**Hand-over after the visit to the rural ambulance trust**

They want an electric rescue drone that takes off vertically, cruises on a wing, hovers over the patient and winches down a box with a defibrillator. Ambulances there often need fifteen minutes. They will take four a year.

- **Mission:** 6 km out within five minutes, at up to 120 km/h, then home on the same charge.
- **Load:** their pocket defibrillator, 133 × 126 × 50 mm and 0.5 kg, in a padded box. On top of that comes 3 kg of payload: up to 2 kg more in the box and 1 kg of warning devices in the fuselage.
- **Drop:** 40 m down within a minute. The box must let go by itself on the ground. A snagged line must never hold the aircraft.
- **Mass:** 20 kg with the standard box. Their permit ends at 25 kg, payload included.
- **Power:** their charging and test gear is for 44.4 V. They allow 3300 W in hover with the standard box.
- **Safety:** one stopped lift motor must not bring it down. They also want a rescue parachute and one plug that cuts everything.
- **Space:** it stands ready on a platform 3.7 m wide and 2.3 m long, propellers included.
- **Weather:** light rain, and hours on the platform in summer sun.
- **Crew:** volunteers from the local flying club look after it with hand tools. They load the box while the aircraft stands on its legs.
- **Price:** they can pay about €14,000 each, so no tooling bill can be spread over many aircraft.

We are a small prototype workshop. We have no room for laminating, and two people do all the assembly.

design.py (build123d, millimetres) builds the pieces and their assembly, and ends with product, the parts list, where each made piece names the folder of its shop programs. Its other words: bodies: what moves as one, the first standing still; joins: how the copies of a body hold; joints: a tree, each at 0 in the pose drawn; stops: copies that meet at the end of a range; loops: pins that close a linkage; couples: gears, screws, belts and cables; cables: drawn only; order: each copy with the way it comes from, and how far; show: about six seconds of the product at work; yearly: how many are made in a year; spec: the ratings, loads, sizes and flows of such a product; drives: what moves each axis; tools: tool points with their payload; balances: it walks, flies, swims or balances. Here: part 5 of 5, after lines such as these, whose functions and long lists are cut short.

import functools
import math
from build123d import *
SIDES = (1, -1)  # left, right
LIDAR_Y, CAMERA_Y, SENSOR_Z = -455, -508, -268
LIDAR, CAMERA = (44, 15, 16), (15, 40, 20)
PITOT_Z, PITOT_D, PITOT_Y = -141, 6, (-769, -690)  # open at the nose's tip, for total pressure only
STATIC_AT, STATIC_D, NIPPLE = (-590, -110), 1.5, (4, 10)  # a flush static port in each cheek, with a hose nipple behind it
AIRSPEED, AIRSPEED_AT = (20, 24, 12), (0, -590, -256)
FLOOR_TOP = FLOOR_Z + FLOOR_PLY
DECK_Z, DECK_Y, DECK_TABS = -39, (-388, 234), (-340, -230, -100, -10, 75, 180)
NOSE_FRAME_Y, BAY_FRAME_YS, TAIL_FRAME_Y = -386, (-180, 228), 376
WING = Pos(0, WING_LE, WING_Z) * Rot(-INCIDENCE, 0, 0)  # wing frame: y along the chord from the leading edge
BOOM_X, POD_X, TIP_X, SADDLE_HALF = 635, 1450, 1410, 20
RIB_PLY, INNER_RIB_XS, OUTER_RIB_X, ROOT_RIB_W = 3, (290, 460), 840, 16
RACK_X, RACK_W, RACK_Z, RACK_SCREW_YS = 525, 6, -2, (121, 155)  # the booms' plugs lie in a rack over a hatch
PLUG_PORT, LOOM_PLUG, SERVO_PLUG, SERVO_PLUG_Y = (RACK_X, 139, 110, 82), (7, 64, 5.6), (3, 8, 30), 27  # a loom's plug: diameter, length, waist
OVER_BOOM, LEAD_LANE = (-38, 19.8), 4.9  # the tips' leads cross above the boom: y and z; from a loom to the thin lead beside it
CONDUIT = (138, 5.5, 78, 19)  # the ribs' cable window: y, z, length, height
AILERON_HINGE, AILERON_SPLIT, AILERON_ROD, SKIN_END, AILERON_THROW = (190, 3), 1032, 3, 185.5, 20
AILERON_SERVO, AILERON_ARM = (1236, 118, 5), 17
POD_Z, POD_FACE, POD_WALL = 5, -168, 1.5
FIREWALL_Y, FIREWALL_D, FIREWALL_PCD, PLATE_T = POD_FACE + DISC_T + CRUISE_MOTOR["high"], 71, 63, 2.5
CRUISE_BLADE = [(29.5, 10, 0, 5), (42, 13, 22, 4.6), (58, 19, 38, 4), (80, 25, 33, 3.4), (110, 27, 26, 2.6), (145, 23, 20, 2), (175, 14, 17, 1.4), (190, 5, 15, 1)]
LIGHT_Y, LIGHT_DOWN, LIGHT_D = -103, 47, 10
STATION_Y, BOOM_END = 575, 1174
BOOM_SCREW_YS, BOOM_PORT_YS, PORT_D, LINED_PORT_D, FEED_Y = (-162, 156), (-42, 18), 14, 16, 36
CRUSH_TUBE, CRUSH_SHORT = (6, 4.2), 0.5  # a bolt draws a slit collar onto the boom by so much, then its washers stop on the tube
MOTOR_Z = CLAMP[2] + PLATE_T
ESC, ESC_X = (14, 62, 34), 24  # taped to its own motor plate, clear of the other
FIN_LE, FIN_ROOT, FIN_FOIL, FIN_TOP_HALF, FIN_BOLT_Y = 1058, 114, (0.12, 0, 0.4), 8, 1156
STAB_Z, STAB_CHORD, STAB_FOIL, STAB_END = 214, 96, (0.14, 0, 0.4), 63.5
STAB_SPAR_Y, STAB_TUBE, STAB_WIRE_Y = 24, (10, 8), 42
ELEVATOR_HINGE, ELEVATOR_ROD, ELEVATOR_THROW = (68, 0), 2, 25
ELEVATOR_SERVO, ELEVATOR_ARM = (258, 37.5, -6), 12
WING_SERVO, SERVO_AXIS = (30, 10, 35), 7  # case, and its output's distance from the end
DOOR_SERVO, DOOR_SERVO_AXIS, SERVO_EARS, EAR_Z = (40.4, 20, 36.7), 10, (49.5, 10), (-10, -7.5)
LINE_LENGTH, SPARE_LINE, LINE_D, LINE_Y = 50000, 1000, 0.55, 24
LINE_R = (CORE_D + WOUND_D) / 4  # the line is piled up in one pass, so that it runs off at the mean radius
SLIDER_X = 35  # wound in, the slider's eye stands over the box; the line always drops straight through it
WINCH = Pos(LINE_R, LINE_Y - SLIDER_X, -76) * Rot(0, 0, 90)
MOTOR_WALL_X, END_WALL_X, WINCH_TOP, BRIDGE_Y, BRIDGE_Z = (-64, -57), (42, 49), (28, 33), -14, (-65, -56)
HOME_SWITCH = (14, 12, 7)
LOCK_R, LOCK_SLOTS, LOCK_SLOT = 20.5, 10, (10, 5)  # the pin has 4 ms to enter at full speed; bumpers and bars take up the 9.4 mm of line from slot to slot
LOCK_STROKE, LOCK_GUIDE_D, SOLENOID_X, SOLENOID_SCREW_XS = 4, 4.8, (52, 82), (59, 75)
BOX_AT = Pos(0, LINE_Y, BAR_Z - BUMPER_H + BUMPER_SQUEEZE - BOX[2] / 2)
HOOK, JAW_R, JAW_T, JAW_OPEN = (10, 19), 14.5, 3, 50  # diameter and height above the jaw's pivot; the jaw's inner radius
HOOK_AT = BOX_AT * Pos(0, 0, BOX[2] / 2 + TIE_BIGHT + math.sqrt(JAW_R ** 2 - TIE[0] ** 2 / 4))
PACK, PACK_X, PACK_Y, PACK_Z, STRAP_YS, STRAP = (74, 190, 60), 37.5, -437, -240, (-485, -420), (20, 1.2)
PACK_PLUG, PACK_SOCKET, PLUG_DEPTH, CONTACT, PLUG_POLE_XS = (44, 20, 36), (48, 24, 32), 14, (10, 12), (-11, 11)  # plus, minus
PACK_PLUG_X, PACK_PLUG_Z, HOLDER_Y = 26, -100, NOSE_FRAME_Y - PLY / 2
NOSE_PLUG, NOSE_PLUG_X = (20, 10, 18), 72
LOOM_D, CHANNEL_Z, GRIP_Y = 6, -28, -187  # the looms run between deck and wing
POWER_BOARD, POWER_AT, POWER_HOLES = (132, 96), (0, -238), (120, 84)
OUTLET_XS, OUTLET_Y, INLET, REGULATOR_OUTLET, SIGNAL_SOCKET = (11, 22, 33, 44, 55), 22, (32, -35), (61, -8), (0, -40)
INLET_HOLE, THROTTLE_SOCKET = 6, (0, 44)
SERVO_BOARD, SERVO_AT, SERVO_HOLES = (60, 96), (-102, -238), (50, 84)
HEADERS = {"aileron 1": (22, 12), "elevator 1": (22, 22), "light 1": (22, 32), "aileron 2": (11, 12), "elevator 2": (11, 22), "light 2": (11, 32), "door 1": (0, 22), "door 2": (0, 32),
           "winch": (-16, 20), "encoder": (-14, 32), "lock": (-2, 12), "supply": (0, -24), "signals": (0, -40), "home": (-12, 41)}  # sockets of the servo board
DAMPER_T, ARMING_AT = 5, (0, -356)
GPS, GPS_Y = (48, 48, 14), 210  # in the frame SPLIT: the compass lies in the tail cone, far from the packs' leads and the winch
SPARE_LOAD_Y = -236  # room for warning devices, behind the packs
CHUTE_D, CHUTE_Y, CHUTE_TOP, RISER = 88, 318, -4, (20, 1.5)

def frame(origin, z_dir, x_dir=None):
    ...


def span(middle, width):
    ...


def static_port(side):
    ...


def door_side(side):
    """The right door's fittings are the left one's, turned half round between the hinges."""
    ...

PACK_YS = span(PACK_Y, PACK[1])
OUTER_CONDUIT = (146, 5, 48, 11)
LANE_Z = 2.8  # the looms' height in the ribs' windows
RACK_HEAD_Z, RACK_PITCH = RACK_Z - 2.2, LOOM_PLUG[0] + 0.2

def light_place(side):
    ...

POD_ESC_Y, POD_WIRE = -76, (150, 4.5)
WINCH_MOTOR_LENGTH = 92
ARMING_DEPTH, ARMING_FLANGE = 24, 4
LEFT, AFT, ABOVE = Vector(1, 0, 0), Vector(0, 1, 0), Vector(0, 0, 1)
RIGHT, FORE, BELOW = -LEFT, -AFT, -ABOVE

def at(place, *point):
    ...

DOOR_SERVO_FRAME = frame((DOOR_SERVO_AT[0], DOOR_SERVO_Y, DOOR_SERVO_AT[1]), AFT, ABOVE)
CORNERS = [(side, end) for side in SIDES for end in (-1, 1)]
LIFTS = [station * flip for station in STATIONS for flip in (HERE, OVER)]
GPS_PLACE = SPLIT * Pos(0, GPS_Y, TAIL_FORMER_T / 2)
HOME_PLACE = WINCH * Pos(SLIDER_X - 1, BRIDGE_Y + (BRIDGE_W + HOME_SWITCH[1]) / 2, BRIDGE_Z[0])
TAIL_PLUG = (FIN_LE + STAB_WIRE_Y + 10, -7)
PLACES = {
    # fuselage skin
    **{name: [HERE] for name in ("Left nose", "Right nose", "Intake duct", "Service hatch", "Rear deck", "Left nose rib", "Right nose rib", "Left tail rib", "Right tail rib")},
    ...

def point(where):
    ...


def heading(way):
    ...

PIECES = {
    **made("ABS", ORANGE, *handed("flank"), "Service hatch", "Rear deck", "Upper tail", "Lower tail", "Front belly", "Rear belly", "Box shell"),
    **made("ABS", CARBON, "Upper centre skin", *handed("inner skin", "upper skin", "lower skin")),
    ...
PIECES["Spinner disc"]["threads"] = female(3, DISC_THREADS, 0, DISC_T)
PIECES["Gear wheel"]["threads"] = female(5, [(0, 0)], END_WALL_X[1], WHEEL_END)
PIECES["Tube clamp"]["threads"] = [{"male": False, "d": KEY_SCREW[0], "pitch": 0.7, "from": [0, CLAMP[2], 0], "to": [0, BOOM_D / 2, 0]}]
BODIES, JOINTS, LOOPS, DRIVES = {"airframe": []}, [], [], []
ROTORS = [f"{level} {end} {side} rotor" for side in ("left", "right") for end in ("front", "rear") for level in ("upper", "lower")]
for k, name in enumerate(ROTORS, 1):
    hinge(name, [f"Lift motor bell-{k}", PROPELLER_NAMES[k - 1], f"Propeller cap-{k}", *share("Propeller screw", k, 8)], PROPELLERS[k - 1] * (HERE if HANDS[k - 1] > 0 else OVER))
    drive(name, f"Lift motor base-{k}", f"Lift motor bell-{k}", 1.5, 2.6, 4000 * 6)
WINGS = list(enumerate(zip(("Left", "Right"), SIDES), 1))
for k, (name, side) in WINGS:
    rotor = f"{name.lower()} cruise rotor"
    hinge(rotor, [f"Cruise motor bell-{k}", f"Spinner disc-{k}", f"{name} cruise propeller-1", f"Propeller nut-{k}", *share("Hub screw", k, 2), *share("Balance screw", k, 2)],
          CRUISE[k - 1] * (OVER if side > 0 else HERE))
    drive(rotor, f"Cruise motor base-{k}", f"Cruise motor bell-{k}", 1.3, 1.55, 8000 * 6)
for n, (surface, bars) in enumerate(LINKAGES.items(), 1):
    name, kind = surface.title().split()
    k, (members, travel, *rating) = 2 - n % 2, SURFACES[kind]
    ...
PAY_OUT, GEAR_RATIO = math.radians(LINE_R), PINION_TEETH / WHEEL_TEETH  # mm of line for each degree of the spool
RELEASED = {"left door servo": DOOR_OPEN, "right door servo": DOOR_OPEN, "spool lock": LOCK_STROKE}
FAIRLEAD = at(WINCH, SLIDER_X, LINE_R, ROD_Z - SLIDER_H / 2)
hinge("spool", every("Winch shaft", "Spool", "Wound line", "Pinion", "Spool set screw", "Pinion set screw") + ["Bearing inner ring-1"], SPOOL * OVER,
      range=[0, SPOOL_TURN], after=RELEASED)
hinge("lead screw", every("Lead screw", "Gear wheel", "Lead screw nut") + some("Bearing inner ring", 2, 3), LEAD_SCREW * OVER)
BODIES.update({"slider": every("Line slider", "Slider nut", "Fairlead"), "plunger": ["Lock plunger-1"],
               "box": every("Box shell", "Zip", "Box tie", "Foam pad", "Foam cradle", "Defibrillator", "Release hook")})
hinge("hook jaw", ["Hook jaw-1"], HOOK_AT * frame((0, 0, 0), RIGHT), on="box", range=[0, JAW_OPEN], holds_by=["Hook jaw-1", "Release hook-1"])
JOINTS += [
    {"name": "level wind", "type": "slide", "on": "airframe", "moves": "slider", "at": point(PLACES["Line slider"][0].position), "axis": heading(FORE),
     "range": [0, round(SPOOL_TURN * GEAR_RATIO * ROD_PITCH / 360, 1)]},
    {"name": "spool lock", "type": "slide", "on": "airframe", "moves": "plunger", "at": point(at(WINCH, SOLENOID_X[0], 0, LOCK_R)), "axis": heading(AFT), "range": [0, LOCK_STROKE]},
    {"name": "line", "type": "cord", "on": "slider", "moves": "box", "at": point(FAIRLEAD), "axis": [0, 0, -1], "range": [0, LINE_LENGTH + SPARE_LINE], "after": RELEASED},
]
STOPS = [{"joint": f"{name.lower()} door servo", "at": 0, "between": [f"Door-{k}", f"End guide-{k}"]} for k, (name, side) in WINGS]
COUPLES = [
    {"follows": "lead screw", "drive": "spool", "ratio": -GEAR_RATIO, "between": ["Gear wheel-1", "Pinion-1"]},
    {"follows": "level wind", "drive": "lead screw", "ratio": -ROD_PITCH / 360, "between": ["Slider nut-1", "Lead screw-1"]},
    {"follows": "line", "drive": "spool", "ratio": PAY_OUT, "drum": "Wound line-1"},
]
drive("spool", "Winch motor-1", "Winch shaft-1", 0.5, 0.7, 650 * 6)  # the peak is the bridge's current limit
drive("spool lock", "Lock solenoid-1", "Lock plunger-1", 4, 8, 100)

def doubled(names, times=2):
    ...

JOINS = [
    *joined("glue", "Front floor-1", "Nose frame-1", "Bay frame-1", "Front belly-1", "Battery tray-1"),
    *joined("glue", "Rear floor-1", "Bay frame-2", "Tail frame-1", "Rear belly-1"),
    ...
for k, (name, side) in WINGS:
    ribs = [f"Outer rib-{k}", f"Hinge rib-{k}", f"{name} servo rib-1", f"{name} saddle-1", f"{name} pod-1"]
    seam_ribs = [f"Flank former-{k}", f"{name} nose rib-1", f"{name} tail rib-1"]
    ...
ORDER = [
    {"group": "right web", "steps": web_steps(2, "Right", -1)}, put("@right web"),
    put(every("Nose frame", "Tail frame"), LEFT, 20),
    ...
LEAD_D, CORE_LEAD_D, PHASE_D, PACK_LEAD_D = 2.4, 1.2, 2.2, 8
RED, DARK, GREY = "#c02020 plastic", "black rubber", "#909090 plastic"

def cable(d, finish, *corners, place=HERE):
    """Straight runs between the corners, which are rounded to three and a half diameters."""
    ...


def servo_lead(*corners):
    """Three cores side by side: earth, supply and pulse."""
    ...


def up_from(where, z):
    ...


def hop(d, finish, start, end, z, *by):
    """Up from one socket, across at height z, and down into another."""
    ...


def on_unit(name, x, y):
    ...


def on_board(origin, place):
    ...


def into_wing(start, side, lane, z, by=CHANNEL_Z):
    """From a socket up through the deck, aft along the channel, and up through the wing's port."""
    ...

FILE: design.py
def outlet(side, k):
    return on_board(POWER_AT, (side * OUTLET_XS[k], OUTLET_Y))


def past_bolt(x, y, level, end):
    """Over or under a crush tube."""
    return [(x, y + end * way, level * (CRUSH_TUBE[0] + LOOM_D + 2) / 2) for way in (-15, 15)]


def lift_loom(side, end, level):
    """The wing's length, up to the plug rack, and the boom's."""
    lane, x, y = BOOM_PORT_YS[end > 0], side * BOOM_X, end * STATION_Y
    z, rack_z, (near, far) = level * (LOOM_D / 2 + 0.2), LANE_Z + level * RACK_PITCH / 2, span(side * RACK_X, side * LOOM_PLUG[1])
    return [cable(LOOM_D, DARK, *into_wing(outlet(side, (0 if end < 0 else 3) + (level < 0)), side, lane, rack_z), (near, lane, rack_z)),
            cable(LOOM_D, DARK, (far, lane, rack_z), (far + side * 10, lane, rack_z), (x - side * 35, lane, z), (x + side * 8, lane, z), (x + side * 8, end * 100, z),
                  *past_bolt(x + side * 4, BOOM_SCREW_YS[end > 0], level, end), (x + side * 8, end * 300, z), (x + level * 4, end * 420, z),
                  (x + level * 4, y - end * (FEED_Y + 12), 0), (x + level * (ESC_X - 4), y - end * ESC[1] / 2, 0))]


def in_wing(side, x, y, z):
    return at(WING, side * x, y, z)


def tip_run(side, start, y, by):
    """To the tip pod, over the boom and through the ribs of the outer panel; y sets it off from the lane."""
    lane, (over_y, over_z) = sum(BOOM_PORT_YS) / 2 + y, OVER_BOOM
    return [*into_wing(start, side, lane, LANE_Z, by), (side * (RACK_X + 15), lane, LANE_Z), *[(side * x, over_y + y, over_z) for x in span(BOOM_X, 64)],
            in_wing(side, OUTER_RIB_X - 40, CONDUIT[0] + y, CONDUIT[1]), in_wing(side, AILERON_SPLIT + 20, CONDUIT[0] + y, OUTER_CONDUIT[1])]


def wing_cables(k, side):
    x, back, rear = side * POD_X, AILERON_SERVO[0] - WING_SERVO[2], POD_ESC_Y + ESC[1] / 2
    header = lambda n: on_board(SERVO_AT, HEADERS[n])
    past_servo = lambda y: [in_wing(side, back - 40, POD_WIRE[0] + 4 + y, POD_WIRE[1]), in_wing(side, back + 60, POD_WIRE[0] + 4 + y, POD_WIRE[1]),
                            in_wing(side, TIP_X - 40, POD_WIRE[0] + y, POD_WIRE[1])]
    lead_y, light = AILERON_SERVO[1] - SERVO_AXIS + WING_SERVO[0] - 6, light_place(side)
    boom, lane, wire_y = side * BOOM_X, BOOM_PORT_YS[1] + LEAD_LANE, FIN_LE + STAB_WIRE_Y
    (near, far), (plug_y, plug_z) = span(side * RACK_X, side * SERVO_PLUG[2]), TAIL_PLUG
    plug_end = plug_y + SERVO_PLUG[2]
    servo_back = ELEVATOR_SERVO[0] + WING_SERVO[2]
    door = door_side(side) * DOOR_SERVO_FRAME
    door_socket = at(door, 18, -DOOR_SERVO[1] / 2, -28)
    return [
        *[length for end in (-1, 1) for level in SIDES for length in lift_loom(side, end, level)],
        cable(LOOM_D, DARK, *tip_run(side, outlet(side, 2), 0, CHANNEL_Z), *past_servo(-1.5), in_wing(side, POD_X, POD_WIRE[0] - 1.5, POD_WIRE[1]), (x, rear, POD_Z)),
        *servo_lead(*tip_run(side, header(f"aileron {k}"), -LEAD_LANE, CHANNEL_Z + 6), in_wing(side, back - 40, lead_y, AILERON_SERVO[2]), in_wing(side, back, lead_y, AILERON_SERVO[2])),
        cable(2, RED, *tip_run(side, header(f"light {k}"), LEAD_LANE, CHANNEL_Z + 6), *past_servo(3), in_wing(side, POD_X + 14, POD_WIRE[0] + 3, POD_WIRE[1]),
              (x + side * 12, LIGHT_Y + 30, POD_Z - 12), at(light, 0, 0, -19), at(light, 0, 0, -9)),
        *servo_lead(*into_wing(header(f"elevator {k}"), side, lane, LANE_Z, CHANNEL_Z + 6), (near - side * 40, lane, LANE_Z), (near - side * 22, SERVO_PLUG_Y, LANE_Z),
                    (near, SERVO_PLUG_Y, LANE_Z)),
        *servo_lead((far, SERVO_PLUG_Y, LANE_Z), (far + side * 22, SERVO_PLUG_Y, LANE_Z), (boom - side * 35, lane, 0), (boom - side * 5, lane, 0), (boom - side * 5, 100, 0),
                    *past_bolt(boom - side * 5, BOOM_SCREW_YS[1], -1, 1), *[(boom, y, plug_z - 3) for y in (300, 340, plug_y - 80)], (boom, plug_y - 40, plug_z), (boom, plug_y, plug_z)),
        *servo_lead((boom, plug_end, plug_z), (boom, plug_end + 10, plug_z), (boom, plug_end + 10, 4), (boom, wire_y, 4), (boom, wire_y, STAB_Z), (side * (servo_back + 14), wire_y, STAB_Z),
                    (side * servo_back, wire_y, STAB_Z - 2)),
        *servo_lead(*up_from(header(f"door {k}"), door_socket.Z + 4 * side), (header(f"door {k}")[0], BAY_FRAME_YS[0] + 20, door_socket.Z + 4 * side),
                    (side * 95, BAY_FRAME_YS[0] + 40, door_socket.Z), (side * 95, door_socket.Y, door_socket.Z), door_socket),
        *[cable(PHASE_D, DARK, (4 * u, 13 * v, ESC[1] / 2), (4 * u, 13 * v, ESC[1] / 2 + 3), (14.2 * u, 14.2 * v, POD_ESC_Y - FIREWALL_Y - 5), (14.2 * u, 14.2 * v, POD_ESC_Y - FIREWALL_Y),
                place=frame((x, POD_ESC_Y, POD_Z), FORE, LEFT)) for u, v in ((1, 1), (-1, 1), (side, -1))],
    ]


def phase_leads(lift, end):
    face, x = ESC_X - ESC[0] / 2, 9
    return [cable(PHASE_D, DARK, (face, end * y, MOTOR_Z - 8), (x, end * y, MOTOR_Z - 8), (x, end * y, MOTOR_Z), place=lift) for y in (24.4, 27, 29.6)]


def pack_leads(side, pole, end):
    """From a pack's top to its plug, and from the socket to a terminal that is entered from above or below. Pole 0 is plus on both packs."""
    finish, aside, y = (RED, DARK)[pole], PLUG_POLE_XS[pole], PACK_YS[0] + 12
    x = side * PACK_PLUG_X + aside
    return [cable(PACK_LEAD_D, finish, *up_from((x, y, PACK_Z + PACK[2]), PACK_PLUG_Z), (x, HOLDER_Y - PACK_SOCKET[2] + PLUG_DEPTH - PACK_PLUG[2], PACK_PLUG_Z)),
            cable(PACK_LEAD_D, finish, (x, HOLDER_Y, PACK_PLUG_Z), *up_from(end, PACK_PLUG_Z)[::-1])]


def nose_leads(d, finish, pin, end, *start):
    """From a sensor to the nose plug, in a loop that lets the nose come forward before it is unplugged; and on from the socket."""
    x = NOSE_PLUG_X + 6 * pin
    return [cable(d, finish, *start, (x, NOSE_LOOP_Y, -200), (x, NOSE_LOOP_Y, PACK_PLUG_Z), (x, HOLDER_Y - 2 * NOSE_PLUG[2], PACK_PLUG_Z)),
            cable(d, finish, (x, HOLDER_Y, PACK_PLUG_Z), (x, end[1], PACK_PLUG_Z), (x, end[1], -119), *up_from(end, -119)[::-1])]


def air_hoses():
    """From the pitot tube and from both static ports to the sensor."""
    nipple = lambda x, y: Vector(AIRSPEED_AT) + (x, y, AIRSPEED[2])
    runs = [[(0, PITOT_Y[1], PITOT_Z), *up_from(nipple(0, -6), PITOT_Z)[::-1]]]
    runs += [[*(at(static_port(side), 0, 0, -NIPPLE[1] - way) for way in (0, 25)), *up_from(nipple(4 * side, 5), -200)[::-1]] for side in SIDES]
    return [cable(NIPPLE[0] + 1, "#d8d8d0 plastic", *run) for run in runs]


ARMING_POLES, NOSE_LOOP_Y = [(ARMING_AT[0] + x, ARMING_AT[1], DECK_Z - ARMING_DEPTH) for x in PLUG_POLE_XS], -620
GPS_FRONT, HOME_FRONT = at(GPS_PLACE, -12, -GPS[1] / 2, GPS[2] / 2), at(HOME_PLACE, -HOME_SWITCH[0] / 2, -4, HOME_SWITCH[2] / 2)
WINCH_BACK = at(WINCH, MOTOR_WALL_X[0] - WINCH_MOTOR_LENGTH, 0, 0)
LOCK_BACK = at(WINCH, SOLENOID_X[1], 0, LOCK_R)

def lock_core(finish, pin):
    socket, z, end = Vector(on_board(SERVO_AT, HEADERS["lock"])) + (pin, 0, 0), 2 * pin - 68, LOCK_BACK + (0, 0, 4 * pin)
    return cable(CORE_LEAD_D, finish, *up_from(socket, z), (-50, BAY_FRAME_YS[0], z), (-50, end.Y + 20, end.Z), end + (0, 20, 0), end)


CABLES = [
    *[lead for k, (name, side) in WINGS for lead in wing_cables(k, side)],
    *[lead for lift, (side, end) in zip(LIFTS, doubled(CORNERS)) for lead in phase_leads(lift, end)],
    *pack_leads(-1, 0, on_board(POWER_AT, (-INLET[0], INLET[1]))),
    *pack_leads(-1, 1, ARMING_POLES[0]),
    *pack_leads(1, 0, ARMING_POLES[1]),
    *pack_leads(1, 1, on_board(POWER_AT, INLET)),
    hop(4, GREY, on_unit("Flight controller", 0, 27), on_board(POWER_AT, THROTTLE_SOCKET), -108),
    hop(4, RED, on_board(POWER_AT, REGULATOR_OUTLET), on_unit("Regulator", 0, 0), -115),
    hop(4, RED, on_unit("Regulator", -10, -20), on_board(SERVO_AT, HEADERS["supply"]), -100),
    hop(3, RED, on_unit("Regulator", 10, -32), on_unit("Companion computer", 10, 30), -118),
    hop(3, RED, on_unit("Regulator", -10, -34), on_unit("Flight controller", 14, 34), -120),
    hop(3, GREY, on_unit("Flight controller", 0, 36), on_board(POWER_AT, SIGNAL_SOCKET), -122),
    hop(4, GREY, on_unit("Flight controller", -14, 34), on_board(SERVO_AT, HEADERS["signals"]), -118),
    hop(LEAD_D, GREY, on_unit("Flight controller", -14, 25), on_unit("Radio", 0, 25), -124),
    hop(LEAD_D, GREY, on_unit("Flight controller", 14, 25), on_unit("Companion computer", -15, 22), -124),
    cable(LEAD_D, GREY, *up_from(on_unit("Flight controller", 7, 25), -81), (-46, -284, -81), (-74, -190, -81), (-74, TAIL_FRAME_Y + 14, -81), GPS_FRONT + (0, -16, 0), GPS_FRONT),
    *servo_lead(*up_from(on_board(SERVO_AT, HEADERS["home"]), HOME_FRONT.Z), (-98, BAY_FRAME_YS[0] - 8, HOME_FRONT.Z), (HOME_FRONT.X, BAY_FRAME_YS[0] + 30, HOME_FRONT.Z), HOME_FRONT),
    *servo_lead(*up_from(on_unit("Flight controller", -7, 25), -76), (-40, -290, -76), (-66, -180, -76), (-66, CHUTE_Y, -76), (1 - CHUTE_D / 2, CHUTE_Y, -76)),
    cable(2, RED, *up_from((*ARMING_AT, DECK_Z - ARMING_DEPTH), -71), (0, -330, -71), (70, -280, -71), (70, CHUTE_Y, -71), (CHUTE_D / 2 - 1, CHUTE_Y, -71)),  # the trigger cell's loop
    *nose_leads(LEAD_D, GREY, -1, on_unit("Flight controller", 8, -34), *[Vector(AIRSPEED_AT) + (x, 0, AIRSPEED[2] / 2) for x in (AIRSPEED[0] / 2, 40)]),
    *nose_leads(LEAD_D, GREY, 0, on_unit("Flight controller", 14, -26), *[(x, LIDAR_Y, SENSOR_Z + 10) for x in (LIDAR[0] / 2, 70)], (70, -560, SENSOR_Z + 12)),
    *nose_leads(3, DARK, 1, on_unit("Companion computer", 16, -30), *[(x, CAMERA_Y, SENSOR_Z + 11) for x in (CAMERA[0] / 2, 55)], (55, -560, SENSOR_Z + 16)),
    *air_hoses(),
    *[cable(d, finish, *up_from(on_board(SERVO_AT, HEADERS[name]), WINCH_BACK.Z + z), (WINCH_BACK.X, BAY_FRAME_YS[0] - 20, WINCH_BACK.Z + z), WINCH_BACK + (0, 0, z))
      for d, finish, name, z in ((4, RED, "winch", -8), (3, GREY, "encoder", 6))],
    lock_core(RED, 1), lock_core(DARK, -1),
    {"d": LINE_D, "finish": "#e8e4d8 plastic", "through": [["slider", point(where), heading(BELOW)] for where in (at(WINCH, SLIDER_X, LINE_R, 0), FAIRLEAD)]},
    {"d": LINE_D, "finish": "#e8e4d8 plastic",
     "through": [["slider", point(FAIRLEAD), [0, 0, -1]], ["box", [*point(FAIRLEAD)[:2], point(at(HOOK_AT, 0, 0, HOOK[1]))[2]], [0, 0, -1]]]},
]

DROP = 200


def spinning(turns):
    return {name: 360 * turns for name in ROTORS}


def steered(roll, pitch):
    return {"left aileron servo": roll, "right aileron servo": roll, "left elevator servo": pitch, "right elevator servo": -pitch}


def cruising(turns):
    return {f"{side} cruise rotor": 360 * turns for side in ("left", "right")}


SHOW = [
    {"move": spinning(2), "seconds": 0.7, "steady": True},
    {"move": {**spinning(4), **cruising(2), **steered(AILERON_THROW, ELEVATOR_THROW)}, "seconds": 1, "steady": True},
    {"move": {**spinning(6), **cruising(4), **steered(-AILERON_THROW, -ELEVATOR_THROW)}, "seconds": 1, "steady": True},
    {"move": {**spinning(8), **steered(0, 0), **RELEASED}, "seconds": 1.2, "steady": True},
    {"move": {**spinning(12), "spool": round(DROP / PAY_OUT)}, "seconds": 2, "steady": True},
]

product = {
    "name": "Lift-plus-cruise rescue drone with defibrillator winch",
    "yearly": 4,
    "balances": True,
    "pieces": PIECES,
    "bodies": BODIES,
    "joins": JOINS,
    "joints": JOINTS,
    "stops": STOPS,
    "loops": LOOPS,
    "couples": COUPLES,
    "drives": DRIVES,
    "tools": [{"on": "Box shell-2", "at": point(BOX_AT.position), "payload_kg": 2}, {"on": "Front floor-1", "at": point((0, SPARE_LOAD_Y, FLOOR_TOP)), "payload_kg": 1}],
    "cables": CABLES,
    "order": ORDER,
    "show": SHOW,
    "spec": {"size": [2 * (POD_X + CRUISE_BLADE[-1][0]), None, None], "grams": 20000, "volts": 44.4, "watts": 3300,
             "loads": [{"on": "Lift motor base-1", "newtons": 59, "way": heading(ABOVE)}, {"on": "Cruise motor base-1", "newtons": 40, "way": heading(FORE)}]},
}
